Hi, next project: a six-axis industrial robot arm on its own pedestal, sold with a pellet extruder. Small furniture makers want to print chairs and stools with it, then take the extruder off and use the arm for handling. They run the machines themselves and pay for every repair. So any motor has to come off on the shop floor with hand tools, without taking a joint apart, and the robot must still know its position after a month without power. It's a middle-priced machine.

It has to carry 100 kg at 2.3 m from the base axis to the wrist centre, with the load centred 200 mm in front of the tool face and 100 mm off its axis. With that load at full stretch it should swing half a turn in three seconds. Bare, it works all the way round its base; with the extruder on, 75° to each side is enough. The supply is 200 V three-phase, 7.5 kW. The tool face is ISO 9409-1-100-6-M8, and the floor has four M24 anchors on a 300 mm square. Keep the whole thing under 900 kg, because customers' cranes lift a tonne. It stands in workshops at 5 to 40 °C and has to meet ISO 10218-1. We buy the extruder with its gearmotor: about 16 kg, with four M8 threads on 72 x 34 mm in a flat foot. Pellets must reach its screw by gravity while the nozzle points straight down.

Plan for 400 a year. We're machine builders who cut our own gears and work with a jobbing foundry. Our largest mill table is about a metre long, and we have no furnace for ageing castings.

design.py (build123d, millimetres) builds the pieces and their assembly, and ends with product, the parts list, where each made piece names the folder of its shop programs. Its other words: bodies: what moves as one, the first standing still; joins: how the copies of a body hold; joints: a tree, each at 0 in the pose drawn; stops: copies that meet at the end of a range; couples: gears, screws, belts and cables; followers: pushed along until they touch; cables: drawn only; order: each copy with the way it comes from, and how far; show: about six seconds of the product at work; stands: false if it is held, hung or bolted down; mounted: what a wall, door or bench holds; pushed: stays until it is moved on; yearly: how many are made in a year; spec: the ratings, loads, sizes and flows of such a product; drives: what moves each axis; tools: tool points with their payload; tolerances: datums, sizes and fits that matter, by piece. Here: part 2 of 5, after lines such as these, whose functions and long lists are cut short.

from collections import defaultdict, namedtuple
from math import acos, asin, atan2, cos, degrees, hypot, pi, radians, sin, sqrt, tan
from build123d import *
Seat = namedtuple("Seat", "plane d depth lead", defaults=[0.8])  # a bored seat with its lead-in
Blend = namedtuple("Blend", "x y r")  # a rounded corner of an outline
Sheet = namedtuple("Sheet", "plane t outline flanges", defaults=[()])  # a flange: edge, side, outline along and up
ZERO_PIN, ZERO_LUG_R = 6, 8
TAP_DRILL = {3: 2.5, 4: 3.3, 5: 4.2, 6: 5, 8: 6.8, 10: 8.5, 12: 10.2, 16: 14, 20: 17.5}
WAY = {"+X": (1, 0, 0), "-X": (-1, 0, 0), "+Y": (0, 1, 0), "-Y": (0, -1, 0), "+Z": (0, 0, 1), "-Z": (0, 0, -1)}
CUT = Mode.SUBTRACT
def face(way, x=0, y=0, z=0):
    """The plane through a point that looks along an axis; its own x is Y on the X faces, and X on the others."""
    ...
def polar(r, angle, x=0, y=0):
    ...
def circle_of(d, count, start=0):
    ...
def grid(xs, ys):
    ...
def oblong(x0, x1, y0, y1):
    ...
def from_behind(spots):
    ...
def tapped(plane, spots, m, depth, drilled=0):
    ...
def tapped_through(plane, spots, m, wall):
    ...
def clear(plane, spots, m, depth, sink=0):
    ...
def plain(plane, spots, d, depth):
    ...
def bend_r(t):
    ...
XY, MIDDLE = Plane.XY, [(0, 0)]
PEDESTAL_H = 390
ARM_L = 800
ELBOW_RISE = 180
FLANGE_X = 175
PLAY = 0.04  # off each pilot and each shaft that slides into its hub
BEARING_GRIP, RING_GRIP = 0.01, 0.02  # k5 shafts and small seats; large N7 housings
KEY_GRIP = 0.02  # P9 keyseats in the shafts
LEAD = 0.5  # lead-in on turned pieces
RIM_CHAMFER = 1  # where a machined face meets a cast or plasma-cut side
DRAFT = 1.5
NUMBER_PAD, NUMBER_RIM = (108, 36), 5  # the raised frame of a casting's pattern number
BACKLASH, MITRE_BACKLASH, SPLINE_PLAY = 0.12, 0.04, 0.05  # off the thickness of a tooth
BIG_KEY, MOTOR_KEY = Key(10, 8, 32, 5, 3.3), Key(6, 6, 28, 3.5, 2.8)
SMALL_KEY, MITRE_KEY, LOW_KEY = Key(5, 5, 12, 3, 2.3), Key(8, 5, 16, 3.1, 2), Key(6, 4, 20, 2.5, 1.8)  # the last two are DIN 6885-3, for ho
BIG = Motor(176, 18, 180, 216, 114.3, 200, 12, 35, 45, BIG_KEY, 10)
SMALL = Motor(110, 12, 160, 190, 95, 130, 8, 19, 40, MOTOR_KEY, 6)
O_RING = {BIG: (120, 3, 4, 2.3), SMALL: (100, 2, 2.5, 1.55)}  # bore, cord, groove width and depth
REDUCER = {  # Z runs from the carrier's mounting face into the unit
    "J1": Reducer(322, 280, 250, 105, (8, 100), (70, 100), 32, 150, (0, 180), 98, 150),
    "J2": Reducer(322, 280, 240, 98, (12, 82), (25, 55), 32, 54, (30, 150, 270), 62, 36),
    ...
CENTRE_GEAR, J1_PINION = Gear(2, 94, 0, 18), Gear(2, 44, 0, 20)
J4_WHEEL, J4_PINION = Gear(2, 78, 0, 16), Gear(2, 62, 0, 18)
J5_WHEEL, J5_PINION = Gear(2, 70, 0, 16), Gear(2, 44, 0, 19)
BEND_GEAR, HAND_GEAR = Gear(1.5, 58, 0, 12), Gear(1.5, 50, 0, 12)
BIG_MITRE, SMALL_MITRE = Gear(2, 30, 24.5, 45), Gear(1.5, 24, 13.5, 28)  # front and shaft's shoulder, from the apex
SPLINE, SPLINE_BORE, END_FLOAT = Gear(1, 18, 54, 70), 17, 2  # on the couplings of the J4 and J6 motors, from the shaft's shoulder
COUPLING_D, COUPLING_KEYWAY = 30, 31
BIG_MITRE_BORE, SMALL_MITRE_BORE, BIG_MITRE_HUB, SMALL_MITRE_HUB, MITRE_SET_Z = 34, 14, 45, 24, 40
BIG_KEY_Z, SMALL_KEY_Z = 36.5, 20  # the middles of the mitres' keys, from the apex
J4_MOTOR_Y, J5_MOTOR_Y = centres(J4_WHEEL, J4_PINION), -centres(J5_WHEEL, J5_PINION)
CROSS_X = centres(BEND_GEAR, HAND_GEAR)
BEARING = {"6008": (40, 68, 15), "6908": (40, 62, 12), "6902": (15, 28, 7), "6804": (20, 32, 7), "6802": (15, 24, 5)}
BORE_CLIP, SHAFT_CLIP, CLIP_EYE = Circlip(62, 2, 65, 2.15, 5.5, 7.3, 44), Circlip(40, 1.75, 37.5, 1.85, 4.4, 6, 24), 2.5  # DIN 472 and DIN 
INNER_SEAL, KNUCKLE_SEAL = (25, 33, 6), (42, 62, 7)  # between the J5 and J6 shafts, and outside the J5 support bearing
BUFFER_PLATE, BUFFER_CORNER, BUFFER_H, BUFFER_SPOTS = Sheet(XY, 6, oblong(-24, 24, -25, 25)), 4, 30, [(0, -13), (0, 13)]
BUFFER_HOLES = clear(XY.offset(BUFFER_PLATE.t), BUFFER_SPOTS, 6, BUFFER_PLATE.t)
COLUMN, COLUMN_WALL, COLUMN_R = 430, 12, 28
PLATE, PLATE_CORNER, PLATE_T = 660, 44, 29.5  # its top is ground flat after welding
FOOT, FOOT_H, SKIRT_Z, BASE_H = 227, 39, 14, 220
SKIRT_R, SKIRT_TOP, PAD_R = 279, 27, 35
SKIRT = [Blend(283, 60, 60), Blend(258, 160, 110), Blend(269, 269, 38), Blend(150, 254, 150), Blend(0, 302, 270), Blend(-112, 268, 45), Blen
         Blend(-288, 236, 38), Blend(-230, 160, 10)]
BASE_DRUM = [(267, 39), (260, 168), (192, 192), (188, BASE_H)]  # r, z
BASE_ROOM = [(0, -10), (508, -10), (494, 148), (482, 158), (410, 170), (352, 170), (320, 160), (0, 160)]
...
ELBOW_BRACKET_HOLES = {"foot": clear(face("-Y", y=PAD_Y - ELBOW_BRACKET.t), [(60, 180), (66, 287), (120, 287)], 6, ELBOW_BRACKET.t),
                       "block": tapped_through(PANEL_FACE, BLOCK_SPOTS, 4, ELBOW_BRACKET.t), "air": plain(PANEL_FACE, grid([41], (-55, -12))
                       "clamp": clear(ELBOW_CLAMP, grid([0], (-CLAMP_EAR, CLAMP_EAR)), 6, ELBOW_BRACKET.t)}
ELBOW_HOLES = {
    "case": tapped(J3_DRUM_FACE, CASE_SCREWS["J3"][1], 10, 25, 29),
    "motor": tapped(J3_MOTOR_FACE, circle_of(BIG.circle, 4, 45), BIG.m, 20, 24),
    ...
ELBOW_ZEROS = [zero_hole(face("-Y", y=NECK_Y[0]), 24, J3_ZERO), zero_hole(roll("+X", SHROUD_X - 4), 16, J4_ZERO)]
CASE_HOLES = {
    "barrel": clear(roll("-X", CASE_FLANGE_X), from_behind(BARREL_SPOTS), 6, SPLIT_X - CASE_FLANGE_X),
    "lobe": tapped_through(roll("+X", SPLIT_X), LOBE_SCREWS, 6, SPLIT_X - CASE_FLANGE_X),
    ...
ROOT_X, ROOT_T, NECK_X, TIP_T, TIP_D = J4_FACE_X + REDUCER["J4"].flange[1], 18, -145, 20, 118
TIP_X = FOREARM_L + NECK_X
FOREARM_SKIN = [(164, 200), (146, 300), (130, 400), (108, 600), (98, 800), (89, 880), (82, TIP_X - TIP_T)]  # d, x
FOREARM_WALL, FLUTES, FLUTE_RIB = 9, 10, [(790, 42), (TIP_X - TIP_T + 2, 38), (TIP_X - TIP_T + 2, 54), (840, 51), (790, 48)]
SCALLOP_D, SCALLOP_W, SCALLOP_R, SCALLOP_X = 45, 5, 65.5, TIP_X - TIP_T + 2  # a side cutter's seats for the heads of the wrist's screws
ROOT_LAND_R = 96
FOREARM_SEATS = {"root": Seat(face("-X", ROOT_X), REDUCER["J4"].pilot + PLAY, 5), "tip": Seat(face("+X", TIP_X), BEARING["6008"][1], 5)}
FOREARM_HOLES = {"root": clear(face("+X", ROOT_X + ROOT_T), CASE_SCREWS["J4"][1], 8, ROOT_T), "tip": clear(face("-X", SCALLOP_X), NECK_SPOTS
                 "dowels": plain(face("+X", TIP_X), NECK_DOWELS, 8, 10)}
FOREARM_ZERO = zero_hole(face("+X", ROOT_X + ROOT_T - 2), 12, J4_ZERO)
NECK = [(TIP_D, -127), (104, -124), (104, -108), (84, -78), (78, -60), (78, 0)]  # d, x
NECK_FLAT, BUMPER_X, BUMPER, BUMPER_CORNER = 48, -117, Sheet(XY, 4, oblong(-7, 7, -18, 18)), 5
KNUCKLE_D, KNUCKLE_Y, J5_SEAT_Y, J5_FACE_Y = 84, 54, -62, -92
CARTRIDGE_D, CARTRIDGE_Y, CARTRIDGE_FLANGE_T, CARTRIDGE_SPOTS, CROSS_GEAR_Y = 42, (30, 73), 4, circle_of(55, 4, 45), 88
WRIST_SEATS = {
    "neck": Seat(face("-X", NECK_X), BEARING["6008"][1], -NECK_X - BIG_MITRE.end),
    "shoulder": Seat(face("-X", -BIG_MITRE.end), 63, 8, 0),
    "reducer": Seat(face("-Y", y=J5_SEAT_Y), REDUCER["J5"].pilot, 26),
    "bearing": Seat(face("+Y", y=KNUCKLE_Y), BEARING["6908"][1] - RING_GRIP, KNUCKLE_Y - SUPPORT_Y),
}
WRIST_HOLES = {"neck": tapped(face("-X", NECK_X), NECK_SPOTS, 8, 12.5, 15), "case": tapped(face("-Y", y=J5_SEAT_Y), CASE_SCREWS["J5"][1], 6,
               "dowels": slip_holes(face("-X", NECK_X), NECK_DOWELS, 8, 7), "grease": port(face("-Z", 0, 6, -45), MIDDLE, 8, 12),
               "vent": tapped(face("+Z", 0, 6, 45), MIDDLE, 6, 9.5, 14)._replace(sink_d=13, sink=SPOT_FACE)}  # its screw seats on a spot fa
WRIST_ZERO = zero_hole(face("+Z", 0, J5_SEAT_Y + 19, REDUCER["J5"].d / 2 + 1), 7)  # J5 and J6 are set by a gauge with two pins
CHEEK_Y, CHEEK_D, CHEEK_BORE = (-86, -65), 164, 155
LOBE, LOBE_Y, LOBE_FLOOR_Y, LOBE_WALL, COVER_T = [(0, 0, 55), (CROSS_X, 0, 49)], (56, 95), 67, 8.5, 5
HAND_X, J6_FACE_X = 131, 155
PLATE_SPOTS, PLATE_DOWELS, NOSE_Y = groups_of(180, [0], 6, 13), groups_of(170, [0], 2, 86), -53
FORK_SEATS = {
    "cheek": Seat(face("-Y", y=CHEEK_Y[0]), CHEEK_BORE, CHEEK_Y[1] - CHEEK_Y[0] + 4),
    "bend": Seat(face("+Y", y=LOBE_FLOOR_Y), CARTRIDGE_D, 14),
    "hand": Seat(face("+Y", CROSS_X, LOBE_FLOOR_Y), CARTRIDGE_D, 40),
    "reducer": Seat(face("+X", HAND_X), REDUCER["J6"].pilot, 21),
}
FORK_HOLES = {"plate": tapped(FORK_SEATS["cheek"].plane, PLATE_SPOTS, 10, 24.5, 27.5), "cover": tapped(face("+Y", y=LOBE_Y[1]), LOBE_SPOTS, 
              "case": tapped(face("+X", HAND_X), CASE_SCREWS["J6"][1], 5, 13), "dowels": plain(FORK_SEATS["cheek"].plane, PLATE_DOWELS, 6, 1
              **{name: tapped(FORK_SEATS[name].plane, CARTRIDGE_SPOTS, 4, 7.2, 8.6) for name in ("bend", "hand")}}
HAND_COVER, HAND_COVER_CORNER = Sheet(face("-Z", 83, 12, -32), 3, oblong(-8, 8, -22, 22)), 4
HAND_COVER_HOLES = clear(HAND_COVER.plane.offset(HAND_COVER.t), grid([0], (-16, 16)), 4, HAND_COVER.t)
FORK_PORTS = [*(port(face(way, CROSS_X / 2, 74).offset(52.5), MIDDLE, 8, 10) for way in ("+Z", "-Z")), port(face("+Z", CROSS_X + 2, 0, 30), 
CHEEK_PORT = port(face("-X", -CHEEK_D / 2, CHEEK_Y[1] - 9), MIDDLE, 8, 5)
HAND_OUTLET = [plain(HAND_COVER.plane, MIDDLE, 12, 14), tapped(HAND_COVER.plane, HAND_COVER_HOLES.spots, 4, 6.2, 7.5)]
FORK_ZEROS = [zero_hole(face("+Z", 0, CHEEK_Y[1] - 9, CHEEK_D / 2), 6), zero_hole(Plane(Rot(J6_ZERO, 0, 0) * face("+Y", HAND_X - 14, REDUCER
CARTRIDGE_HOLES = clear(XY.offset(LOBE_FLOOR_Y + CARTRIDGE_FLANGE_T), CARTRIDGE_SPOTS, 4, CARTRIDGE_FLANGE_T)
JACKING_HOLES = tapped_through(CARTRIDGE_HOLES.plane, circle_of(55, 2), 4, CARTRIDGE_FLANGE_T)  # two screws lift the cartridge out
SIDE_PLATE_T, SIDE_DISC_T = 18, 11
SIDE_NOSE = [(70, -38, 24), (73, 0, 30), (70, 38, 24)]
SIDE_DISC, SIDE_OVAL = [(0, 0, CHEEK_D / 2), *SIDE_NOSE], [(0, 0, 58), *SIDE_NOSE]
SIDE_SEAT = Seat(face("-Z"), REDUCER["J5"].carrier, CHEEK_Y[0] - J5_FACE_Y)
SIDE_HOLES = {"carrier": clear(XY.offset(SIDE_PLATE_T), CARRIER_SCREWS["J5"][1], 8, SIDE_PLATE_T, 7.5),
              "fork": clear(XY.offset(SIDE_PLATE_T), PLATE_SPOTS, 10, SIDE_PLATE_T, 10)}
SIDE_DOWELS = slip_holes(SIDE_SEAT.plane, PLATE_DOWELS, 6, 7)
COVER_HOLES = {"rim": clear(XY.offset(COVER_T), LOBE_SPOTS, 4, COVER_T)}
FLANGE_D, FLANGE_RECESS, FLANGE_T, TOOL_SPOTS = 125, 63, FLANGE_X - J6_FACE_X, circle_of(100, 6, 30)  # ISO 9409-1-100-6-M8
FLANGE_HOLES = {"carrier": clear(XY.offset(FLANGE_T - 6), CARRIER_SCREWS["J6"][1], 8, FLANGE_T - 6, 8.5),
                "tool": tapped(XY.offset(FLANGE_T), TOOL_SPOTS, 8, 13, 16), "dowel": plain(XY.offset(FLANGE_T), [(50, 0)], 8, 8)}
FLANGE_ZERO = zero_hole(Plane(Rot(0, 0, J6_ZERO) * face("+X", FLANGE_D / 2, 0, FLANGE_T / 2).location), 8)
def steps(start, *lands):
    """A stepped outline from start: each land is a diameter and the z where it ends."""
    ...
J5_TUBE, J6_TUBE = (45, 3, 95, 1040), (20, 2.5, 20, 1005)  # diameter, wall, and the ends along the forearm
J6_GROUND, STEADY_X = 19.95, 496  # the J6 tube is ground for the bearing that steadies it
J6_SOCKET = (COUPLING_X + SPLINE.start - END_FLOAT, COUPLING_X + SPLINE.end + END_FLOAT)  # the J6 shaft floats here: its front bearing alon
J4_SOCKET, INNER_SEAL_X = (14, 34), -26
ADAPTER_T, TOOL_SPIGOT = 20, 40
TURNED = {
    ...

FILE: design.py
    "cartridge": (steps(CARTRIDGE_Y[0], (BEARING["6908"][0] - PLAY / 2, KNUCKLE_Y - KNUCKLE_SEAL[2] + 0.5), (CARTRIDGE_D - PLAY / 2, LOBE_FLOOR_Y), (66, LOBE_FLOOR_Y + CARTRIDGE_FLANGE_T), (40, CARTRIDGE_Y[1])),
                  steps(CARTRIDGE_Y[0], (28 + PLAY, 37), (24, 65.9), (28 + PLAY, CARTRIDGE_Y[1]))),
    "bearing spacer": (steps(37, (18, 66)), steps(37, (15.1, 66))),  # longer than the cartridge's shoulder: the end screw's pull passes the balls by
    "cross shaft": (steps(14, (SMALL_MITRE_BORE - PLAY, 28), (18, 30), (15 + BEARING_GRIP, CARTRIDGE_Y[1] - 0.5), (15 - PLAY, CROSS_GEAR_Y - 0.5)), steps(14, (0, CROSS_GEAR_Y - 0.5))),
    "tool flange": (steps(-3, (92, 0), (FLANGE_D, FLANGE_T)), steps(-3, (REDUCER["J6"].carrier, 0), (25, FLANGE_T - 6), (FLANGE_RECESS, FLANGE_T))),
    "tool adapter": (steps(-5, (FLANGE_RECESS - PLAY, 0), (FLANGE_D, ADAPTER_T), (TOOL_SPIGOT - PLAY, ADAPTER_T + 5)), steps(-5, (25, ADAPTER_T + 5))),
}
KEYSEATS = {  # key, shaft diameter, middle, and the way in which it runs out through the shaft's end
    "j5 rear end": [(LOW_KEY, 42, -58, 0)], "j5 front end": [(MITRE_KEY, BIG_MITRE_BORE, -BIG_KEY_Z, 1)], "j6 front end": [(SMALL_KEY, SMALL_MITRE_BORE, -SMALL_KEY_Z, 1)],
    "cross shaft": [(SMALL_KEY, SMALL_MITRE_BORE, SMALL_KEY_Z, -1), (SMALL_KEY, 15, CROSS_GEAR_Y - 6.5, 1)],
}
END_HOLES = {"j6 front end": [tapped(face("+Z", z=-14), MIDDLE, 5, 11)],
             "cross shaft": [tapped(face("-Z", z=14), MIDDLE, 5, 11), tapped(face("+Z", z=CROSS_GEAR_Y - 0.5), MIDDLE, 5, 11)]}
J5_SET_HOLE = tapped(face("-X", -28, 0, 22), MIDDLE, 5, 10)
COUPLING_HOLE = clear(XY.offset(SPLINE.end), MIDDLE, SMALL.end_m, SPLINE.end - COUPLING_KEYWAY)

# ---------------------------------------------------------------- extruder (from the wrist centre, Z along its screw)

MOUNT = Sheet(face("+X", FLANGE_X + ADAPTER_T), 15, oblong(-64, 64, -130, 120))
MOUNT_FACE, MOUNT_CORNER = MOUNT.plane.offset(MOUNT.t), 6
EXTRUDER_SPOTS = grid((-36, 36), (72, 106))
MOUNT_HOLES = {"flange": clear(MOUNT_FACE, TOOL_SPOTS, 8, MOUNT.t, 8.5), "extruder": clear(face("-X", FLANGE_X + ADAPTER_T), from_behind(EXTRUDER_SPOTS), 8, MOUNT.t),
               "dowel": plain(MOUNT_FACE, FLANGE_HOLES["dowel"].spots, 8.1, MOUNT.t)}
MOUNT_SEAT = Seat(MOUNT_HOLES["extruder"].plane, TOOL_SPIGOT, 6)
ADAPTER_HOLES = {"tool": clear(XY.offset(ADAPTER_T), TOOL_SPOTS, 8, ADAPTER_T), "dowel": plain(XY.offset(ADAPTER_T), FLANGE_HOLES["dowel"].spots, 8.1, ADAPTER_T)}
SCREW_X, HEAD_Z, NOZZLE_Z, GEARMOTOR_L = 284, 171, -295, 222
SCREW_AXIS, GEARMOTOR_SPOTS = face("+Z", SCREW_X), grid((-26, 26), (-48, 48))
COVER_SHEET = 1.5
DRIVE_COVER = Sheet(face("-X", 334), COVER_SHEET, oblong(-73, 81, -HEAD_Z, -76), [(1, 1, oblong(0, 95, 0, 98)), (3, 1, oblong(0, 95, 0, 98))])
BARREL_COVER = Sheet(face("-X", 347), COVER_SHEET, [(-12, 36), (56, 36), (56, 253), (-30, 253), (-56, 112), (-12, 112)],
                     [(1, 1, [(0, 0), (217, 0), (217, 74), (0, 104)]), (3, 1, oblong(0, hypot(26, 141), 0, 122))])
TERMINAL_COVER = Sheet(face("+Y", y=-114), COVER_SHEET, oblong(220, 346, -52, 108), [(1, 1, oblong(0, 160, 0, 96)), (3, 1, oblong(0, 160, 0, 56))])
COVER_SCREWS = {"drive": clear(face("+X", 334), grid((-60, 68), (88, 159)), 4, COVER_SHEET),
                "drive side": clear(face("-Y", y=-76), grid((248, 308), (88, 159)), 4, COVER_SHEET),
                "barrel": clear(face("+X", 347), [(0, -48), (44, -48), (44, -236), (-18, -236)], 4, COVER_SHEET),
                "lamp": clear(face("+Y", y=59), grid((276, 312), [230]), 4, COVER_SHEET),
                "terminal": clear(face("+X", 349), grid([-28], (-92, 36)), 4, COVER_SHEET)}
HOPPER_LEAN = 43
HOPPER_MOUTH = Plane((268, 208, 193), x_dir=WAY["+X"], z_dir=(0, cos(radians(HOPPER_LEAN)), sin(radians(HOPPER_LEAN))))
THROAT_SPOTS, BIN, BIN_WALL, BIN_L = grid((-42, 42), [0]), (120, 92), 3, 172
# One straight floor runs at the hopper's lean from the bin to the screw, and the way over it is never lower than in the chute.
CHUTE, FUNNEL_Z = (-25, 41, 3, BIN[1] / 2), (-78, -160)  # its sides, roof and floor; where the funnel starts and ends
THROAT_Y, CHUTE_MIDDLE = 45, HOPPER_MOUTH.from_local_coords((sum(CHUTE[:2]) / 2, sum(CHUTE[2:]) / 2))
THROAT = face("+Y", CHUTE_MIDDLE.X, THROAT_Y, CHUTE_MIDDLE.Z - (CHUTE_MIDDLE.Y - THROAT_Y) * tan(radians(HOPPER_LEAN)))
THROAT_FLANGE, CHUTE_COLLAR, CHUTE_L = oblong(-48, 48, -33, 31), oblong(-36, 52, -1, 54), 300
ROD_SPOTS, HOPPER_WALL, BIN_COLLAR = grid((-67.5, 67.5), (-36, 36)), 4.5, 12
HOPPER_HOLES = {"throat": clear(THROAT.offset(6), THROAT_SPOTS, 5, 6), "rods": tapped_through(HOPPER_MOUTH, ROD_SPOTS, 4, 6)}
BIN_LID, BIN_CORNER = Sheet(HOPPER_MOUTH.offset(BIN_L), 10, oblong(-74, 74, -51, 51)), 4
BIN_LID_HOLES = {"rods": clear(BIN_LID.plane.offset(BIN_LID.t), ROD_SPOTS, 4, BIN_LID.t)}

SIGHT_D, SIGHT_FACE = 22, Plane(HOPPER_MOUTH.from_local_coords((BIN[0] / 2, 0, -54)), x_dir=WAY["+Y"], z_dir=WAY["+X"])
LEVEL_SLOT = [(0, -22, 5), (0, 22, 5)]
LEVEL_FACES = [Plane(HOPPER_MOUTH.location * face(way, x, side * BIN[1] / 2, z).location) for way, side, x, z in (("+Y", 1, 8, -112), ("-Y", -1, 0, -42))]

END_SCREWS = {5: (9, (17, 1), 5), 6: (14, (24, 2), 12), 10: (22, (42, 3), 55)}  # length under the washer, the washer, grams

# ---------------------------------------------------------------- features; each works on the open BuildPart


def belt_points(circles, grow=0):
    """Where a belt round the circles (x, y, r; anticlockwise) runs on to each, is half way round it, and leaves it."""
    normals = [atan2(b[1] - a[1], b[0] - a[0]) - acos((a[2] - b[2]) / hypot(b[0] - a[0], b[1] - a[1])) for a, b in zip(circles, circles[1:] + circles[:1])]
    return [[polar(r + grow, degrees(on + part * ((off - on) % (2 * pi))), x, y) for part in (0, 0.5, 1)]
            for (x, y, r), on, off in zip(circles, normals[-1:] + normals, normals)]


def sketch(plane, outline, r=0):
    """A polygon with corner radius r, or with blends at single corners; or a belt round circles."""
    with BuildSketch(plane) as drawn:
        if len(outline[0]) == 2 or isinstance(outline[0], Blend):
            corners = [corner[:2] for corner in outline]
            area = sum(a[0] * b[1] - a[1] * b[0] for a, b in zip(corners, corners[1:] + corners[:1]))
            Polygon(*(corners if area > 0 else corners[::-1]), align=None)
            if r:
                fillet(drawn.vertices(), r)
            for blend in (corner for corner in outline if isinstance(corner, Blend)):
                fillet(drawn.vertices().sort_by_distance(blend[:2])[0], blend.r)
        elif len(outline) == 1:
            with Locations(outline[0][:2]):
                Circle(outline[0][2])
        else:
            arcs = belt_points(outline)
            with BuildLine():
                for arc, following in zip(arcs, arcs[1:] + arcs[:1]):
                    ThreePointArc(*arc)
                    Line(arc[2], following[0])
            make_face()
    return drawn.sketch


def prism(plane, outline, z0, z1, r=0, draft=0, mode=Mode.ADD):
    extrude(sketch(plane.offset(z0), outline, r), abs(z1 - z0), dir=plane.z_dir * (1 if z1 > z0 else -1), taper=draft, mode=mode)


def block(x0, x1, y0, y1, z0, z1, r=0, mode=Mode.ADD):
    prism(XY, oblong(x0, x1, y0, y1), z0, z1, r, mode=mode)


def rounds(plane, d, z0, z1, spots=MIDDLE, mode=Mode.ADD):
    with BuildSketch(plane.offset(z0)) as drawn:
        with Locations(*spots):
            Circle(d / 2)
    extrude(drawn.sketch, z1 - z0, mode=mode)


def through_axis(plane):
    return Plane(plane.origin, x_dir=plane.x_dir, z_dir=-plane.y_dir)


def spun(plane, profile, mode=Mode.ADD):
    """A profile of (d, z), revolved about the plane's axis."""
    return revolve(sketch(through_axis(plane), [(d / 2, z) for d, z in profile]), Axis(plane.origin, plane.z_dir), mode=mode)


def spokes(plane, outline, width, angles, draft=0):
    """Radial ribs of one outline (r, z)."""
    radii, levels = zip(*outline)
    with BuildPart(mode=Mode.PRIVATE) as rib:
        prism(through_axis(plane), outline, -width / 2, width / 2)
        if draft:
            prism(plane, oblong(0, 2 * max(radii), -width / 2, width / 2), min(levels) - 1, max(levels) + 1, draft=draft, mode=Mode.INTERSECT)
    add([rib.part.rotate(Axis(plane.origin, plane.z_dir), angle) for angle in angles])


def drill(*patterns):
    tools = []
    for h in patterns:
        lands = [(d, -depth) for d, depth in ((h.sink_d, h.sink), (h.m, h.tap), (h.d, h.depth)) if depth]
        tool = spun(XY, [(0, 0.5), *dict.fromkeys(steps(0.5, *lands)), (0, -h.depth - 0.3 * h.d)], Mode.PRIVATE)
        tools += [tool.moved(h.plane.location * Pos(*spot)) for spot in h.spots]
    add(tools, mode=CUT)


def bore(seats, stock=0):
    """Seats with their lead-ins; with stock, as they are cored."""
    for plane, d, depth, lead in seats:
        mouth = [(d + 2 * lead, 0), (d, -lead)] if lead and not stock else [(d - 2 * stock, stock)]
        spun(plane, [(0, stock), *mouth, (d - 2 * stock, stock - depth), (0, stock - depth)], CUT)


def pad_rim(plane):
    with BuildSketch(plane) as rim:
        RectangleRounded(*NUMBER_PAD, NUMBER_RIM + 2)
        RectangleRounded(*(size - 2 * NUMBER_RIM for size in NUMBER_PAD), 2, mode=CUT)
    return rim.sketch


def zero_lug(hole):
    """The lug on a rim that carries a setting hole."""
    x, y = hole.spots[0]
    prism(hole.plane, [(0.86 * x, 0.86 * y, ZERO_LUG_R + 4), (x, y, ZERO_LUG_R)], -hole.depth, 0)


def ring_groove(plane, motor):
    inside, cord, width, depth = O_RING[motor]
    spun(plane, oblong(inside + cord - width, inside + cord + width, -depth, 0), CUT)


def chamfer_rim(plane, d):
    """Breaks the outer edge of a round face."""
    spun(plane, [(d - 2 * RIM_CHAMFER, 0), (d + 2 * RIM_CHAMFER, 0), (d + 2 * RIM_CHAMFER, -2 * RIM_CHAMFER)], CUT)


def clip_groove(plane, clip):
    spun(plane, oblong(clip.groove, 2 * clip.d - clip.groove, 0, clip.width), CUT)


def eased(profile, sign):
    """A stepped outside (sign 1) or bore (-1) with a lead-in on each corner that stands out."""
    out = []
    for k, (d, z) in enumerate(profile):
        beside = k + 1 if k % 2 else k - 1
        proud = d > 0 and (not 0 <= beside < len(profile) or sign * (d - profile[beside][0]) > 3 * LEAD)
        corner = [(d - 2 * sign * LEAD, z), (d, z + (-LEAD if k % 2 else LEAD))] if proud else [(d, z)]
        out += corner[::-1] if k % 2 else corner
    return list(dict.fromkeys(out))


def cut_keyseats(name):
    for key, d, z, out in KEYSEATS.get(name, ()):
        prism(face("+X", z=z), key_outline(key, out, KEY_GRIP), d / 2 - key.shaft, d, mode=CUT)


def turned(name):
    outside, inside = TURNED[name]
    spun(XY, eased(outside, 1) + eased(inside, -1)[::-1])
    cut_keyseats(name)
    if name in END_HOLES:
        drill(*END_HOLES[name])


def key_outline(key, out=0, grip=0):
    return [(0, way * ((key.length - key.w) / 2 + key.w * (way == out)), (key.w - grip) / 2) for way in (-1, 1)]


def end_key(plane, key, height):
    """Form AB: its square end lies at the shaft's end."""
    prism(plane, key_outline(key), 0, height)
    prism(plane, oblong(-key.w / 2, key.w / 2, 0, key.length / 2), 0, height)


def keyway(key, d, z0, z1):
    block(0, d / 2 + key.hub, -key.w / 2, key.w / 2, z0, z1, mode=CUT)


def flank(module, teeth, backlash, heights=(-1.25, 0, 1)):
    """Radius and half angle along a 20 degree involute flank, from root to tip; heights are in modules from the pitch circle."""
    pitch = module * teeth / 2
    base, radii = pitch * cos(radians(20)), [pitch + height * module for height in heights]
    rolled = lambda r: tan(acos(min(base / r, 1))) - acos(min(base / r, 1))
    return [(r, degrees((pi * module / 2 - backlash) / (2 * pitch) + rolled(pitch) - rolled(r))) for r in radii]


def cut_teeth(gear, backlash=BACKLASH):
    """The gaps of a spur gear; a tooth stands on +X."""
    step, side = 360 / gear.teeth, flank(gear.module, gear.teeth, backlash)
    near, far = [polar(r, a) for r, a in side], [polar(r, step - a) for r, a in side]
    with BuildSketch(XY.offset(gear.start)) as gap:
        with BuildLine():
            ThreePointArc(*near)
            Polyline(near[2], polar(side[2][0] + 1, side[2][1]), polar(side[2][0] + 1, step - side[2][1]), far[2])
            ThreePointArc(*far[::-1])
            Line(far[0], near[0])
        make_face()
    cutter = extrude(gap.sketch, gear.end - gear.start, dir=WAY["+Z"], mode=Mode.PRIVATE)
    add([cutter.rotate(Axis.Z, k * step) for k in range(gear.teeth)], mode=CUT)


def spline_outline():
    """The broached hole for a motor coupling's spline."""
    side = flank(SPLINE.module, SPLINE.teeth, 0, (-0.6, -0.2, 0.2, 0.7, 1.2))
    gap = [(r, -a) for r, a in side] + side[::-1]
    return [polar(r, a + k * 360 / SPLINE.teeth) for k in range(SPLINE.teeth) for r, a in gap]


def folded(sheet, corner=0):
    """A panel with square flanges on its edges."""
    (plane, t, outline, flanges), r = sheet, bend_r(sheet.t)
    prism(plane, outline, 0, t, corner)
    for edge, side, shape in flanges:
        a, b = (plane.from_local_coords(outline[k % len(outline)]) for k in (edge, edge + 1))
        along, up = (b - a).normalized(), plane.z_dir * side
        out, centre = along.cross(plane.z_dir), a + plane.z_dir * (r + t if side > 0 else -r)
        bend = sketch(Plane(centre, x_dir=along, z_dir=along.cross(-up)), oblong(0, (b - a).length, r, r + t))
        revolve(bend, Axis(centre, out.cross(up)), 90)
        extrude(sketch(Plane(centre + out * r, x_dir=along, z_dir=along.cross(up)), shape), t, dir=out)


def hex_socket(across, top, depth):
    prism(XY, circle_of(across / cos(pi / 6), 6), top - depth, top, mode=CUT)


# ---------------------------------------------------------------- pedestal and base
# A casting's function gives the raw casting when it is handed the machining stock.


def make_pedestal_column():
    half, inner = COLUMN / 2, COLUMN / 2 - COLUMN_WALL
    with BuildPart() as column:
        block(-half, half, -half, half, -PEDESTAL_H, -PLATE_T, COLUMN_R)
        block(-inner, inner, -inner, inner, -PEDESTAL_H, -PLATE_T, COLUMN_R - COLUMN_WALL, CUT)
    return column.part


def make_pedestal_plate():
    with BuildPart() as plate:
        folded(PEDESTAL_PLATE)
        chamfer(plate.edges().filter_by(Plane.XY), RIM_CHAMFER)
        prism(PEDESTAL_PLATE.plane, HAND_HOLE, 0, PLATE_T, mode=CUT)
        drill(*PEDESTAL_HOLES.values(), PEDESTAL_DOWELS)
    return plate.part


def make_pedestal_sole():
    return sheet_piece(SOLE, SOLE_HOLES.values(), SOLE_CORNER)

def base_drum(stock):
    foot, shoulder, neck, top = BASE_DRUM
    with BuildPart() as drum:
        with BuildSketch(Plane.XZ) as section:
            with BuildLine():
                Polyline(foot, shoulder, neck, top, (top[0] - 0.2, BASE_H + 6), (0, BASE_H + 6), (0, SKIRT_Z), (SKIRT_R - 2, SKIRT_Z), (SKIRT_R - 2, SKIRT_TOP))
                RadiusArc((SKIRT_R - 2, SKIRT_TOP), foot, 14)
            make_face()
            fillet(section.vertices().filter_by_position(Axis.Y, shoulder[1], neck[1]), 8)
        revolve(axis=Axis.Z)
        split(bisect_by=XY.offset(BASE_H + stock), keep=Keep.BOTTOM)
    return drum.part


def flared_side(z, x, half, r):
    """A block that stands out from the base's drum to x, and flares into it with radius r."""
    with BuildSketch(XY.offset(z)) as plan:
        Circle(BASE_DRUM[0][0] - 4)
        with Locations((x / 2, 0)):
            RectangleRounded(abs(x), 2 * half, 16)
        fillet([v for v in plan.vertices() if abs(hypot(v.X, v.Y) - BASE_DRUM[0][0] + 4) < 0.1 and abs(abs(v.Y) - half) < 0.1], r)
    return plan.sketch


def connector_box(stock):
    with BuildPart() as box:
        extrude(flared_side(SKIRT_Z, BOX_X - 30, BOX_W / 2, 90), BOX_H - SKIRT_Z, taper=DRAFT)
        prism(face("-Y"), [(-312, BOX_H + 8), (-258, 182), (-130, 160), (-110, 0), (320, 0), (320, BOX_H + 8)], -BOX_W, BOX_W, mode=CUT)
        split(bisect_by=BOX_FACE.offset(stock), keep=Keep.BOTTOM)
    return box.part


def stop_horn():
    with BuildPart() as horn:
        loft([sketch(XY.offset(z), [(nose, 0), (x, y), (back, y), (back, -y), (x, -y)], 5) for z, nose, x, y, back in HORN], ruled=True)
    return horn.part


def make_base(stock=0):
    with BuildPart() as base:
        add(base_drum(stock))
        spokes(XY, BASE_RIB, BASE_RIB_W, [side * angle for side in (1, -1) for angle in range(2 * BASE_RIB_STEP, 136, BASE_RIB_STEP)], 4)
        add(connector_box(stock))
        add(stop_horn())
        prism(XY, SKIRT + [corner._replace(y=-corner.y) for corner in SKIRT[::-1]], SKIRT_Z, SKIRT_TOP, draft=4)
        for pad in FOOT_PADS:
            prism(XY, [(x, y, r + 4) for x, y, r in pad], SKIRT_Z, FOOT_H, draft=8)
            prism(XY, pad, SKIRT_Z, -stock, draft=3)
        prism(XY, LEDGE, SKIRT_Z, LEDGE_Z, 30, 2)
        prism(XY, oblong(180, 255, -102, 102), LEDGE_Z, 184, 8, 2)
        spokes(XY, [(180, 184), (230, 184), *BASE_RIB[-2:]], BASE_RIB_W, (-BASE_RIB_STEP, 0, BASE_RIB_STEP), 4)
        prism(face("-Y"), [(254, LEDGE_Z), (300, LEDGE_Z), (300, 200), (252, 200)], -110, 110, mode=CUT)
        for holes, r in ((BASE_HOLES["bosses"], 18), (BASE_HOLES["plugs"], 14)):
            for spot in holes.spots:
                prism(XY, [(*spot, r)], BASE_DRUM[1][1], holes.plane.origin.Z, draft=2)
        prism(XY.rotated((0, 0, DRAIN_ANGLE)), oblong(180, DRAIN_R + 0.4, -10, 10), BASE_DRUM[1][1], DRAIN_Z + 10, 3, DRAFT)
        spun(XY, BASE_ROOM, CUT)
        prism(face("-Y"), BOX_ROOM, -BOX_ROOM_W / 2, BOX_ROOM_W / 2, mode=CUT)
        for spot in BASE_HOLES["trunks"].spots:
            prism(XY, [(*spot, 17)], BASE_ROOM[-1][1], TRUNK_PAD_Z, draft=10)
        rounds(XY, TUBE_D + 8, 150, BASE_H, mode=CUT)
        bore(BASE_SEATS, stock)
        if not stock:
            drill(*BASE_HOLES.values(), BASE_DOWEL, BASE_ZERO)
            prism(XY, DOWEL_SLOT, 0, BASE_DOWEL.depth, mode=CUT)
    return base.part


def make_connector_plate():
    with BuildPart() as plate:
        folded(LID, LID_CORNER)
        with BuildSketch(LID.plane):
            with Locations(*SOCKETS):
                Rectangle(*SOCKET_WINDOW)
        extrude(amount=LID.t, mode=CUT)
        drill(*LID_HOLES.values())
    return plate.part


def make_plate_gasket():
    with BuildPart() as gasket:
        folded(LID_GASKET, LID_CORNER)
        prism(LID_GASKET.plane, LID_WINDOW, 0, LID_GASKET.t, mode=CUT)
        drill(LID_HOLES["rim"])
    return gasket.part


def make_battery_board():
    with BuildPart() as board:
        with BuildSketch():
            Rectangle(*BOARD[:2])
            with Locations(*BOARD_SPOTS):
                Circle(1.6, mode=CUT)
        extrude(amount=BOARD[2])
    return board.part


def make_trunk_bracket():
    return sheet_piece(TRUNK_BRACKET, TRUNK_BRACKET_HOLES.values())


def make_stop_bar():
    with BuildPart() as bar:
        folded(STOP_BAR)
        drill(*STOP_BAR_HOLES.values())
    return bar.part


def ring_notches(plane):
    with BuildSketch(plane) as notches:
        with PolarLocations(NOTCH_R + NOTCH_W / 2, len(RING_HOLES["base"].spots)):
            RectangleRounded(NOTCH_W, NOTCH_W, NOTCH_CORNER)
    return notches.sketch


def make_reducer_ring():
    with BuildPart() as ring:
        rounds(XY, RING_D, 0, RING_H)
        extrude(ring_notches(XY.offset(RING_H)), -NOTCH_DEPTH, mode=CUT)
        bore([RING_SEAT])
        drill(*RING_HOLES.values())
    return ring.part


# ---------------------------------------------------------------- turret


def shell_section(row, wall):
    """A section of the turret's side shell; with a wall, of the room under it, which is open to the right."""
    x, foot_z, foot, belly, ridge, top = row
    inside, top = ridge - LEDGE_W - 3 * wall, top - 1.4 * wall
    foot_z -= wall
    with BuildSketch(face("+X", x)) as section:
        with BuildLine():
            ThreePointArc((foot - wall, foot_z), (belly - wall, (foot_z + top) / 2), (ridge - wall + 3, top - 10))
            ThreePointArc((ridge - wall + 3, top - 10), (ridge - wall - 2, top - 3), (ridge - wall - 11, top))
            Polyline((ridge - wall - 11, top), (inside, top), (inside, foot_z), (foot - wall, foot_z))
        make_face()
    return section.sketch


def shell_pad():
    with BuildPart() as pad:
        loft([shell_section(row, -3) for row in SHELL])
        extrude(pad_rim(face("+Y", SHELL_PAD[0], 150, SHELL_PAD[1])), 80, mode=Mode.INTERSECT)
    return pad.part


def turret_shell(wall=0):
    with BuildPart() as shell:
        loft([shell_section(row, wall) for row in SHELL])
        spun(DRUM_BACK, [(0, -90), (250 + 2 * wall, -90), (250 + 2 * wall, 0), (370 + 2 * wall, 220), (0, 220)], CUT)  # the motor's recess
        if wall:
            block(-70, 290, -200, 300, 200, 800, mode=Mode.INTERSECT)
        else:
            add(shell_pad())
            add(turret_shell(TURRET_WALL), mode=CUT)
            rounds(XY, REDUCER["J1"].carrier, DECK_Z, 800, mode=CUT)  # lets a driver down to the carrier's screws
            rounds(XY, 32, LUG_Z, 480, LUGS[:1], CUT)
            prism(SLOT_FACE, SLOT, -220, 0, mode=CUT)
    return shell.part


def deck_with_heel():
    (back, right, left), (y1, y0) = HEEL_FILLETS, (DRUM_Y[0] - side for side in STOP_SIDES)
    top = DECK_Z + back + 2
    with BuildPart() as heel:
        prism(XY, DECK, DECK_UNDER_Z, top)
        prism(face("-Y"), [(-300, DECK_Z), Blend(HEEL_X, DECK_Z, back), (HEEL_X, top), (-300, top)], -300, 300, mode=CUT)
        for y, r, away in ((y0, right, -300), (y1, left, 300)):
            prism(face("+X"), [(away, DECK_Z), Blend(y, DECK_Z, r), (y, top), (away, top)], -300, 400, mode=CUT)
        block(HEEL_X + 82, 400, -300, 300, DECK_Z, top, mode=CUT)
    return heel.part


def make_turret(stock=0):
    drum = DRUM_Y[1] - DRUM_Y[0]
    with BuildPart() as turret:
        for lug in (FRONT_STOP, BACK_STOP):
            prism(DRUM_FACE, lug, *STOP_SIDES)
        rounds(DRUM_FACE, DRUM_D + 16, -4, STOP_SIDES[1], mode=CUT)
        rounds(DRUM_FACE, DRUM_D, -drum, stock)
        fillet(turret.edges().filter_by(GeomType.CIRCLE).sort_by(Axis.Y)[-1], 10)
        prism(J2_MOTOR_FACE, oblong(-94, 94, -94, 94), -16, stock, 18)
        prism(DRUM_FACE, [(-180, 40), (-204, -210), (-150, -228), (-64, -228), (10, -184), (0, 0)], -drum + 4, -6)  # neck
        prism(DRUM_FACE, [(EYE_AT[0], 150, 36), (*EYE_AT, 22)], -drum, -18)
        prism(TOP_BOSS, [(0, 0, 19), (0, 10, 19)], -60, 0)
        prism(DRUM_FACE, DATE_PAD, -drum, -drum - 2.5, 4, 20)
        add(deck_with_heel())
        spun(XY, [(0, TURRET_FOOT_Z - stock), (TURRET_FOOT_D, TURRET_FOOT_Z - stock), (SKIRT_D, 308), (SKIRT_D + 20, DECK_UNDER_Z), (0, DECK_UNDER_Z)])
        for x, y in LUGS:
            prism(XY, [(0.76 * x, 0.76 * y, 18), (x, y, 24)], DECK_UNDER_Z, DECK_Z)
        rounds(XY, 44, DECK_Z, LUG_Z, LUGS)
        rounds(XY, 26, DECK_UNDER_Z, LUG_Z, [SHELL_BOSS])
        prism(J1_MOTOR_FACE, oblong(-90, 76, -88, 88), -44, stock, 12)
        rounds(J1_MOTOR_FACE, 30, -30, stock, circle_of(BIG.circle, 4, 45))
        rounds(J1_MOTOR_FACE, 126, -76, -40)
        prism(XY, [(-216, 0, 22), (*J1_ZERO, ZERO_LUG_R + 1)], DECK_UNDER_Z + 2, TURRET_ZEROS[0].plane.origin.Z)
        rounds(DOG_FACE, 2 * DOG_R[0] - 6, DOG_FACE.origin.Z - DOG_BOSS_Z, stock)
        with BuildPart(mode=Mode.PRIVATE) as cheek:
            prism(DOG_FACE, DOG_CHEEK, -4, DOG.t)
        add([cheek.part, cheek.part.mirror(Plane.XZ)])
        add(turret_shell())
        prism(SHELF_FACE, SHELF, -SHELF_T, 0, 6)
        rounds(XY, GEAR_ROOM_D, TURRET_FOOT_Z - stock, GEAR_ROOM_Z, mode=CUT)
        rounds(J1_MOTOR_FACE, 100, -64, stock, mode=CUT)
        bore(TURRET_SEATS.values(), stock)
        if not stock:
            chamfer_rim(DRUM_FACE, DRUM_D)
            chamfer_rim(TURRET_SEATS["J1 reducer"].plane, TURRET_FOOT_D)
            ring_groove(J1_MOTOR_FACE, BIG)
            ring_groove(J2_MOTOR_FACE, BIG)
            bore([DOG_SEAT])
            drill(*TURRET_HOLES.values(), ZERO_WAY)
            drill(*TURRET_ZEROS)
    return turret.part


def make_stop_dog():
    return sheet_piece(DOG, [DOG_HOLE])


def make_dog_buffer():
    with BuildPart() as jacket:
        prism(XY, [(x, y, r + DOG_RUBBER) for x, y, r in DOG.outline], 0, DOG.t - 2)
        prism(XY, DOG.outline, 0, DOG.t, mode=CUT)
        split(bisect_by=face("+X", DOG_RUBBER_X))
    return jacket.part


def make_cable_tube():
    with BuildPart() as tube:
        turned("cable tube")
        drill(*TUBE_HOLES.values())
    return tube.part


CENTRE_GEAR_HOLES = clear(face("-Z", z=8), circle_of(134, 8), 6, 10)
J4_WHEEL_HOLES = clear(face("-Z"), circle_of(74, 6), 5, 16)


def make_centre_gear():
    with BuildPart() as gear:
        turned("centre gear")
        cut_teeth(CENTRE_GEAR)
        drill(CENTRE_GEAR_HOLES)
    return gear.part


def keyed_gear(name, teeth, key, holes=()):
    d, length = TURNED[name][1][-1]
    with BuildPart() as gear:
        turned(name)
        cut_teeth(teeth)
        keyway(key, d, 0, length)
        if holes:
            drill(*holes)
    return gear.part


def make_j1_pinion():
    return keyed_gear("j1 pinion", J1_PINION, BIG_KEY)


def sheet_piece(sheet, holes, corner=0):
    with BuildPart() as piece:
        folded(sheet, corner)
        drill(*holes)
    return piece.part


def make_clamp_post():
    return sheet_piece(POST, POST_HOLES.values())


def make_junction_stand():
    return sheet_piece(STAND, STAND_HOLES.values())


def make_buffer_plate():
    return sheet_piece(BUFFER_PLATE, [BUFFER_HOLES], BUFFER_CORNER)


def make_buffer():
    with BuildPart() as buffer:
        prism(XY, BUFFER_PLATE.outline, 0, BUFFER_H, BUFFER_CORNER, 1)
        for x, y in BUFFER_SPOTS:
            spun(face("+Z", x, y), [(0, 0), (12, 0), (13, BUFFER_H), (0, BUFFER_H)], CUT)
    return buffer.part


# ---------------------------------------------------------------- lower arm


def arm_outline(y, inset=0):
    """Two hubs joined by slightly hollow flanks."""
    low, high = (r + ARM_WAIST for r in ARM_R)
    z = (low**2 - high**2 + ARM_L**2) / (2 * ARM_L)
    x = sqrt(low**2 - z**2)
    r0, r1 = (r - inset for r in ARM_R)
    foot, waist, head = (x * r0 / low, z * r0 / low), polar(ARM_WAIST + inset, 180 + degrees(atan2(z - ARM_L / 2, x)), x, z), (x * r1 / high, ARM_L + (z - ARM_L) * r1 / high)
    back = lambda p: (-p[0], p[1])
    with BuildSketch(face("-Y", y=y)) as outline:
        with BuildLine():
            ThreePointArc(foot, waist, head)
            ThreePointArc(head, (0, ARM_L + r1), back(head))
            ThreePointArc(back(head), back(waist), back(foot))
            ThreePointArc(back(foot), (0, -r0), foot)
        make_face()
    return outline.sketch


def arm_room(wall):
    with BuildPart() as room:
        extrude(arm_outline(ARM_IN - wall, wall), ARM_IN - ARM_OUT - 2 * wall, dir=WAY["-Y"], taper=DRAFT)
        fillet(room.faces().sort_by(Axis.Y)[0].edges(), 14)
        for hub, section in ((J2_HUB, J2_HUB_RIM), (J3_HUB, STEP_BACK)):
            revolve(sketch(through_axis(hub), section), Axis(hub.origin, hub.z_dir), mode=CUT)
            on_the_flanks = [edge for edge in room.edges(Select.NEW) if abs(edge.center().X) > 1 or not 0 < edge.center().Z < ARM_L]
            fillet(on_the_flanks, HUB_FILLET)
        spun(J3_HUB, [(0, 0), (204, 0), (216, STEP_BACK[1].y), STEP_BACK[0]], CUT)
        for spot in CROSS_SPOTS:
            prism(CLAMP_PLATE.plane, [(*spot, 13)], -40, 0, draft=4, mode=CUT)
        rounds(J3_HUB, 56, 0, 8, mode=CUT)
        rounds(ARM_HOLES["J3 plugs"].plane, 36, -6, 0, ARM_HOLES["J3 plugs"].spots, CUT)
    return room.part


def cross_ribs():
    """A raised panel with four sunk fields, which leave two crossed ribs that run into its borders."""
    plane, slope, edge = face("+Y", 0, ARM_IN, CROSS_Z), tan(radians(CROSS_ANGLE)), CROSS_PANEL[2][0] - 16
    with BuildPart() as ribs:
        prism(plane, CROSS_PANEL, 0, CROSS_H, 18, 42)
        for way in (1, -1):
            for field in ([(6, 0), (edge, (6 - edge) * slope), (edge, (edge - 6) * slope)], [(0, 9), (150, 9 + 150 * slope), (-150, 9 + 150 * slope)]):
                prism(plane, [(way * x, way * z) for x, z in field], CROSS_H, -1, 16, 42, CUT)
    return ribs.part


def elbow_step(stock):
    plane, wall, top = ARM_SEATS["J3"].plane, STEP_FLOOR_D / 2 + STEP_COVE, ARM_IN - J3_STEP_Y
    section = [(0, stock), Blend(wall, stock, STEP_COVE), (wall, STEP_WALL_H + stock), (J3_STEP_D / 2 + 4, top), (0, top)]
    with BuildPart() as step:
        revolve(sketch(through_axis(plane), section), Axis(plane.origin, plane.z_dir))
    return step.part


def make_lower_arm(stock=0):
    with BuildPart() as arm:
        extrude(arm_outline(ARM_PARTING), ARM_PARTING - ARM_OUT, dir=WAY["-Y"], taper=DRAFT)
        fillet(arm.faces().sort_by(Axis.Y)[0].edges(), 26)
        extrude(arm_outline(ARM_PARTING), ARM_IN - ARM_PARTING, dir=WAY["+Y"], taper=30)
        for scoop in (FOOT_SCOOP, HEAD_SCOOP):
            with BuildSketch(face("+X")):
                with BuildLine():
                    Spline(*scoop)
                    Polyline(scoop[-1], (ARM_OUT - 30, scoop[-1][1]), (ARM_OUT - 30, scoop[0][1]), scoop[0])
                make_face()
            extrude(amount=200, both=True, mode=CUT)
        add(arm_room(ARM_WALL), mode=CUT)
        for arch in ARCHES:
            with BuildSketch(face("-Y", y=ARM_OUT)):
                with BuildLine():
                    edge = Spline(*arch, *((-x, z) for x, z in arch[-2::-1]))
                    Line(edge @ 1, edge @ 0)
                make_face()
            extrude(amount=40, both=True, mode=CUT)
        add(cross_ribs())
        for spot in CROSS_SPOTS:
            prism(CROSS_FACE, [(*spot, 13)], ARM_IN - CROSS_FACE.origin.Y, 0, draft=15)
        for x, z in ((0, CROSS_Z - 118), (14, CROSS_Z + 142)):
            extrude(pad_rim(face("+Y", x, ARM_IN, z)), 2.5, taper=20)
        prism(face("-Y"), PAD_BLOCK, -ARM_IN, -J3_STOP_Y + 2, 5, 2)
        prism(face("-Y"), PAD_ROOM, ARM_WALL - ARM_IN, ARM_WALL - J3_STOP_Y, 6, mode=CUT)
        prism(face("-Y"), J3_STOP, -ARM_IN, -J3_STOP_Y, 5, 1)
        add(elbow_step(stock), mode=CUT)
        bore(ARM_SEATS.values(), stock)
        if not stock:
            split(bisect_by=XY.offset(GATE_Z))  # the gate's flat
            drill(*ARM_HOLES.values(), *ARM_ZEROS)
    return arm.part


def make_clamp_plate():
    return sheet_piece(CLAMP_PLATE, CLAMP_PLATE_HOLES.values(), CLAMP_PLATE_CORNER)


# ---------------------------------------------------------------- elbow


def motor_bay():
    with BuildPart() as bay:
        prism(face("+X"), MOTOR_BAY, 0, GUSSET_X[0])
        fillet(bay.faces().filter_by(Axis.X).edges(), BAY_FILLET)
    return bay.part


def neck_cove():
    with BuildPart() as cove:
        spun(COVE_AXIS, [(0, -70), (COVE_D - 24, -70), (COVE_D, -20), (COVE_D, 0), (0, 0)])
        fillet(cove.edges().sort_by(Axis.X)[-1], COVE_FILLET)
    return cove.part


def make_elbow_housing(stock=0):
    axis, side, back = roll("+X", 0), face("-Y"), SPLIT_X - stock
    with BuildPart() as housing:
        spun(axis, [(0, SPLIT_X + 3), (BARREL_D, SPLIT_X + 3), (SHROUD_D - 6, 112), (SHROUD_D, 116), (SHROUD_D, SHROUD_X + stock), (0, SHROUD_X + stock)])
        prism(face("+X"), GUSSET, GUSSET_X[0] - BAY_FILLET, GUSSET_X[1])
        rounds(COVE_AXIS, COVE_D + 8, -20, 4)
        spun(J3_DRUM_FACE, [(0, stock), (J3_DRUM_D, stock), (J3_DRUM_D, -35), (214, -53), (0, -53)])
        prism(side, J3_PAD, -NECK_Y[1], 90, J3_PAD_CORNER)
        for outline, (y0, y1) in ((ELBOW_NECK, NECK_Y), (REAR_RIB, REAR_RIB_Y)):
            prism(side, outline, -y1, -y0)
        prism(face("+X"), RIB_CHAMFER, REAR_RIB[0][0], REAR_RIB[-1][0], mode=CUT)
        prism(side, NECK_SWELL, -NECK_Y[0], -PAD_Y - 3, 14, 35)
        prism(XY, RAIL_PAD, 236, PAD_Z + stock, 6)
        prism(XY, oblong(48, 76, PAD_Y, -90), 164, 240, 6)
        prism(face("-Y", y=PAD_Y), PAD_POCKET, 0, -42, 8, 3, CUT)
        prism(XY, AIR_PAD, 268, PAD_Z + stock, 6)
        prism(XY, oblong(56, 130, 73, 97), 226, 270, 6)
        prism(SIDE_BOSS, oblong(-19, 19, -22, 22), -50, 0, 8)
        prism(face("+Z", z=ELBOW_RISE), [(LOBE_X - 2, 80), (104, 80), (104, 150), (LOBE_X - 2, 196)], -8, 8)  # rib to the lobe
        rounds(ELBOW_HOLES["grease"].plane, 16, -10, 0)
        for hole in ELBOW_ZEROS:
            zero_lug(hole)
        prism(axis, [(y, z, r + 2) for y, z, r in JOINT_FACE], CASE_SWEEP_X, SPLIT_X, mode=CUT)  # the gear case slides in here
        add(neck_cove(), mode=CUT)
        prism(axis, JOINT_FACE, back, LOBE_X)
        add(motor_bay(), mode=CUT)
        prism(side, J3_PAD, -NECK_Y[1], -J3_MOTOR_FACE.origin.Y - stock, J3_PAD_CORNER, 45)
        rounds(axis, REDUCER["J4"].sun_d + 8, back, SHROUD_X, mode=CUT)
        bore(ELBOW_SEATS.values(), stock)
        if not stock:
            ring_groove(J3_MOTOR_FACE, BIG)
            drill(*ELBOW_HOLES.values(), *ELBOW_ZEROS)
    return housing.part

def make_gear_case(stock=0):
    axis, half = roll("+X", 0), SMALL.square / 2 + 1
    with BuildPart() as case:
        prism(axis, JOINT_FACE, CASE_FLANGE_X, SPLIT_X + stock)
        spun(axis, [(0, CASE_BACK_X + 3), (2 * half - 4, CASE_BACK_X + 3), (2 * CASE_R, CASE_FLOOR_X - CASE_WALL), (2 * CASE_R, CASE_FLANGE_X), (0, CASE_FLANGE_X)])
        prism(axis, [(J4_MOTOR_Y - 30, 0, half - 5), (J4_MOTOR_Y, 0, half - 5)], J4_MOTOR_FACE.origin.X + 3, CASE_FLANGE_X)
        prism(J4_MOTOR_FACE, oblong(1 - half, half, -half, half), -24, stock, 8)
        prism(axis, oblong(J5_MOTOR_Y - half, half, -half, half), CASE_BACK_X - stock, -42, 8)
        rounds(CASE_HOLES["grease"].plane, 16, -10, 0)
        rounds(axis, 2 * (CASE_R - CASE_WALL), CASE_FLOOR_X, SPLIT_X + stock, mode=CUT)
        spun(J4_MOTOR_FACE, [(0, -80), *steps(-80, (56, -45), (86, 0)), (0, 0)], CUT)
        bore([*CASE_SEATS.values(), PINION_SEAT], stock)
        if not stock:
            for plane in (J4_MOTOR_FACE, J5_MOTOR_FACE, J6_MOTOR_FACE):
                ring_groove(plane, SMALL)
            clip_groove(PINION_GROOVE, BORE_CLIP)
            drill(*CASE_HOLES.values())
    return case.part


def make_j4_wheel():
    with BuildPart() as gear:
        turned("j4 wheel")
        cut_teeth(J4_WHEEL)
        drill(J4_WHEEL_HOLES)
    return gear.part


def make_j4_pinion():  # it stays in its own bearing when the motor is drawn out
    with BuildPart() as gear:
        turned("j4 pinion")
        clip_groove(XY.offset(HUB_GROOVE_Z), SHAFT_CLIP)
        cut_teeth(J4_PINION)
        prism(XY, spline_outline(), *J4_SOCKET, mode=CUT)
    return gear.part


def make_motor_coupling():  # keyed, and drawn up against the motor shaft's shoulder by a screw; its spline runs in the gear case's grease
    with BuildPart() as coupling:
        turned("motor coupling")
        cut_teeth(SPLINE, SPLINE_PLAY)
        keyway(MOTOR_KEY, SMALL.shaft, 0, COUPLING_KEYWAY)
        drill(COUPLING_HOLE)
    return coupling.part


def make_j5_wheel():
    return keyed_gear("j5 wheel", J5_WHEEL, LOW_KEY, [J5_SET_HOLE])


def make_j5_pinion():
    return keyed_gear("j5 pinion", J5_PINION, MOTOR_KEY)


def make_elbow_bracket():
    return sheet_piece(ELBOW_BRACKET, ELBOW_BRACKET_HOLES.values())


def make_rail_bracket():
    with BuildPart() as bracket:
        prism(ANGLE_HEEL, [(0, 0), (ANGLE_LEG, 0), (ANGLE_LEG, ANGLE_T), (ANGLE_T, ANGLE_T), (ANGLE_T, ANGLE_LEG), (0, ANGLE_LEG)], *ANGLE_X)
        drill(*RAIL_BRACKET_HOLES.values())
    return bracket.part


def rail_outline():
    side = [(RAIL / 2, 2 - RAIL / 2), *from_behind(RAIL_SLOT), *RAIL_SLOT[::-1], (RAIL / 2, RAIL / 2 - 2)]
    return [(x * c - y * s, x * s + y * c) for c, s in ((1, 0), (0, 1), (-1, 0), (0, -1)) for x, y in side]


def make_cable_rail():
    with BuildPart() as rail:
        prism(XY, rail_outline(), *RAIL_X)
        rounds(XY, TAP_DRILL[8], *RAIL_X, mode=CUT)
    return rail.part


# ---------------------------------------------------------------- forearm and its shafts


def make_forearm(stock=0):
    skin = [(d / 2, x) for d, x in FOREARM_SKIN]
    room = [(r - FOREARM_WALL, x) for r, x in skin[:-1]] + [(30, TIP_X - TIP_T)]
    root, back, front = REDUCER["J4"].d / 2, ROOT_X - stock, TIP_X + stock
    with BuildPart() as forearm:
        with BuildSketch(through_axis(face("+X"))):
            with BuildLine():
                Spline(*skin)
                Polyline(skin[-1], (TIP_D / 2, TIP_X - TIP_T), (TIP_D / 2, front), (room[-1][0], front), room[-1])
                Spline(*room[::-1])
                Polyline(room[0], (room[0][0], back), (root, back), (root, ROOT_X + ROOT_T), (ROOT_LAND_R, ROOT_X + ROOT_T))
                RadiusArc((ROOT_LAND_R, ROOT_X + ROOT_T), skin[0], 15)
            make_face()
        revolve(axis=Axis.X)
        spokes(face("+X"), [(r, x) for x, r in FLUTE_RIB], 11, [k * 360 / FLUTES for k in range(FLUTES)])
        zero_lug(FOREARM_ZERO)
        bore(FOREARM_SEATS.values(), stock)
        if stock:
            spun(FOREARM_HOLES["root"].plane, oblong(2 * ROOT_LAND_R + 1, 2 * root, 0, stock / 2))
        else:
            with BuildSketch(FOREARM_HOLES["tip"].plane):
                with PolarLocations(SCALLOP_R + SCALLOP_D / 2, FLUTES, 180 / FLUTES):
                    SlotOverall(2 * SCALLOP_D, SCALLOP_D)
            extrude(amount=SCALLOP_W, mode=CUT)
            drill(*FOREARM_HOLES.values(), FOREARM_ZERO)
    return forearm.part


def drive_tube(d, wall, start, end, ground=0):
    with BuildPart() as tube:
        spun(XY, oblong(d - 2 * wall, ground or d, start, end))
    return tube.part


def turned_piece(name, holes=()):
    with BuildPart() as piece:
        turned(name)
        if holes:
            drill(*holes)
    return piece.part


def make_j5_tube():
    return drive_tube(*J5_TUBE)


def make_j6_tube():
    return drive_tube(*J6_TUBE, J6_GROUND)


def make_j5_rear_end():
    return turned_piece("j5 rear end")


def make_j5_front_end():
    return turned_piece("j5 front end")


def make_j6_rear_end():
    with BuildPart() as socket:
        turned("j6 rear end")
        prism(XY, spline_outline(), *J6_SOCKET, mode=CUT)
    return socket.part


def make_j6_front_end():
    return turned_piece("j6 front end")


def make_steady_bush():  # seats the sealed ball bearing that keeps the J6 tube from whirling, and that draws out with it
    return turned_piece("steady bush")


def make_bearing_sleeve():
    return turned_piece("bearing sleeve")


# ---------------------------------------------------------------- wrist


def make_wrist_base(stock=0):
    seat = WRIST_SEATS["reducer"].plane
    with BuildPart() as wrist:
        spun(face("+X"), [(0, NECK_X - stock), (TIP_D, NECK_X - stock), *NECK, (0, 0)])
        for way in ("+Z", "-Z"):
            prism(face(way), oblong(-126, -80, -40, 40), NECK_FLAT, 60, mode=CUT)
        rounds(face("+Y"), KNUCKLE_D, -30, KNUCKLE_Y + stock)
        spun(seat, [(0, stock), (REDUCER["J5"].d + 2, stock), (REDUCER["J5"].d + 2, -26), (138, -34), (100, -34), (KNUCKLE_D - 6, -38), (0, -38)])
        for name in ("vent", "grease"):
            rounds(WRIST_HOLES[name].plane, 20, -10, 0)
        rounds(face("+X"), 66, 4 - BIG_MITRE.end, -10, mode=CUT)
        spun(face("+Y"), [(0, J5_SEAT_Y), *steps(J5_SEAT_Y, (68, 30), (52, KNUCKLE_Y)), (0, KNUCKLE_Y)], CUT)
        bore(WRIST_SEATS.values(), stock)
        if not stock:
            drill(*WRIST_HOLES.values(), WRIST_ZERO)
    return wrist.part


def make_wrist_bumper():
    with BuildPart() as bumper:
        folded(BUMPER, BUMPER_CORNER)
    return bumper.part


def make_wrist_fork(stock=0):
    side, hand = face("+Y"), REDUCER["J6"].d
    with BuildPart() as fork:
        prism(side, SIDE_NOSE, CHEEK_Y[1], NOSE_Y)  # takes the side plate's screws
        rounds(side, CHEEK_BORE + 4, CHEEK_Y[1], NOSE_Y, mode=CUT)
        spun(face("+X"), [(0, 88), (50, 88), (hand - 10, 101), (hand, 106), (hand, HAND_X + stock), (0, HAND_X + stock)])
        prism(side, SIDE_DISC, CHEEK_Y[0] - stock, CHEEK_Y[1])
        prism(XY, [(80, -82), (93, -82), (126, -50), (126, -30), (96, -20), (80, -40)], -42, 42, 5)  # bridge to the cheek
        prism(side, LOBE, LOBE_Y[0], LOBE_Y[1] + stock)
        spun(face("+Y", CROSS_X), [(0, -25.5), (45, -25.5), (51, -22), (51, 26), (58, 44), (58, LOBE_Y[0] + 2), (0, LOBE_Y[0] + 2)])
        rounds(FORK_PORTS[-1].plane, 16, -10, 0)
        prism(HAND_COVER.plane, HAND_COVER.outline, -24, stock, HAND_COVER_CORNER)
        prism(side, [(x, y, r - LOBE_WALL - stock) for x, y, r in LOBE], LOBE_FLOOR_Y + stock, LOBE_Y[1] + stock, mode=CUT)
        rounds(face("+X"), 42, CROSS_X + 4, HAND_X, mode=CUT)
        rounds(face("+Y", CROSS_X), CARTRIDGE_D + 0.6, -20, CARTRIDGE_Y[0] - 1, mode=CUT)
        bore(FORK_SEATS.values(), stock)
        if not stock:
            drill(*FORK_HOLES.values(), *FORK_PORTS, CHEEK_PORT, *HAND_OUTLET, *FORK_ZEROS)
    return fork.part


def make_side_plate():
    with BuildPart() as plate:
        prism(XY, SIDE_OVAL, 0, SIDE_PLATE_T)
        chamfer(plate.faces().sort_by(Axis.Z)[-1].edges(), 1)
        prism(XY, SIDE_DISC, 0, SIDE_DISC_T)
        bore([SIDE_SEAT])
        drill(*SIDE_HOLES.values(), SIDE_DOWELS)
    return plate.part


def make_side_cover():
    with BuildPart() as cover:
        prism(XY, LOBE, 0, COVER_T)
        drill(*COVER_HOLES.values())
    return cover.part


def make_hand_cover():
    return sheet_piece(HAND_COVER, [HAND_COVER_HOLES], HAND_COVER_CORNER)


def make_cartridge():
    return turned_piece("cartridge", [CARTRIDGE_HOLES, JACKING_HOLES])


def make_bearing_spacer():
    return turned_piece("bearing spacer")


def make_cross_shaft():
    return turned_piece("cross shaft")


def make_bend_gear():
    return keyed_gear("bend gear", BEND_GEAR, SMALL_KEY)


def make_hand_gear():
    return keyed_gear("hand gear", HAND_GEAR, SMALL_KEY)


def make_tool_flange():
    return turned_piece("tool flange", [*FLANGE_HOLES.values(), FLANGE_ZERO])


# ---------------------------------------------------------------- the extruder's mount, covers and hopper


def make_tool_adapter():
    return turned_piece("tool adapter", ADAPTER_HOLES.values())


def make_mount_plate():
    with BuildPart() as plate:
        folded(MOUNT, MOUNT_CORNER)
        bore([MOUNT_SEAT])
        drill(*MOUNT_HOLES.values())
    return plate.part


def make_drive_cover():
    return sheet_piece(DRIVE_COVER, [COVER_SCREWS["drive"], COVER_SCREWS["drive side"]])


def make_barrel_cover():
    return sheet_piece(BARREL_COVER, [COVER_SCREWS["barrel"], COVER_SCREWS["lamp"]])


def make_terminal_cover():
    return sheet_piece(TERMINAL_COVER, [COVER_SCREWS["terminal"]])


def funnel_sections(wall):
    w, h = (size / 2 - wall for size in BIN)
    chute = oblong(*(side + way * wall for side, way in zip(CHUTE, (1, -1, 1, -1))))
    return [*(sketch(HOPPER_MOUTH.offset(z), chute) for z in (-CHUTE_L, FUNNEL_Z[1])), *(sketch(HOPPER_MOUTH.offset(z), oblong(-w, w, -h, h)) for z in (FUNNEL_Z[0], 0))]


def make_hopper(stock=0):
    with BuildPart() as hopper:
        loft(funnel_sections(0), ruled=True)
        split(bisect_by=THROAT)
        prism(THROAT, THROAT_FLANGE, -stock, 6, 4)
        prism(HOPPER_MOUTH, CHUTE_COLLAR, FUNNEL_Z[1] - HOPPER_WALL, FUNNEL_Z[1], BIN_CORNER)
        prism(HOPPER_MOUTH, BIN_LID.outline, -6, 0, BIN_CORNER)
        loft(funnel_sections(HOPPER_WALL), ruled=True, mode=CUT)
        with BuildSketch(HOPPER_MOUTH):  # the collar in which the bin is bonded
            RectangleRounded(BIN[0] + 1 + 2 * HOPPER_WALL, BIN[1] + 1 + 2 * HOPPER_WALL, 2 * BIN_WALL + 2)
            RectangleRounded(BIN[0] + 1, BIN[1] + 1, 2 * BIN_WALL + 0.5, mode=CUT)
        extrude(amount=BIN_COLLAR)
        rounds(SIGHT_FACE, SIGHT_D, -HOPPER_WALL - 1, 0, mode=CUT)
        for plane in LEVEL_FACES:
            prism(plane, LEVEL_SLOT, -HOPPER_WALL - 1, 0, mode=CUT)
        if not stock:
            drill(*HOPPER_HOLES.values())
    return hopper.part
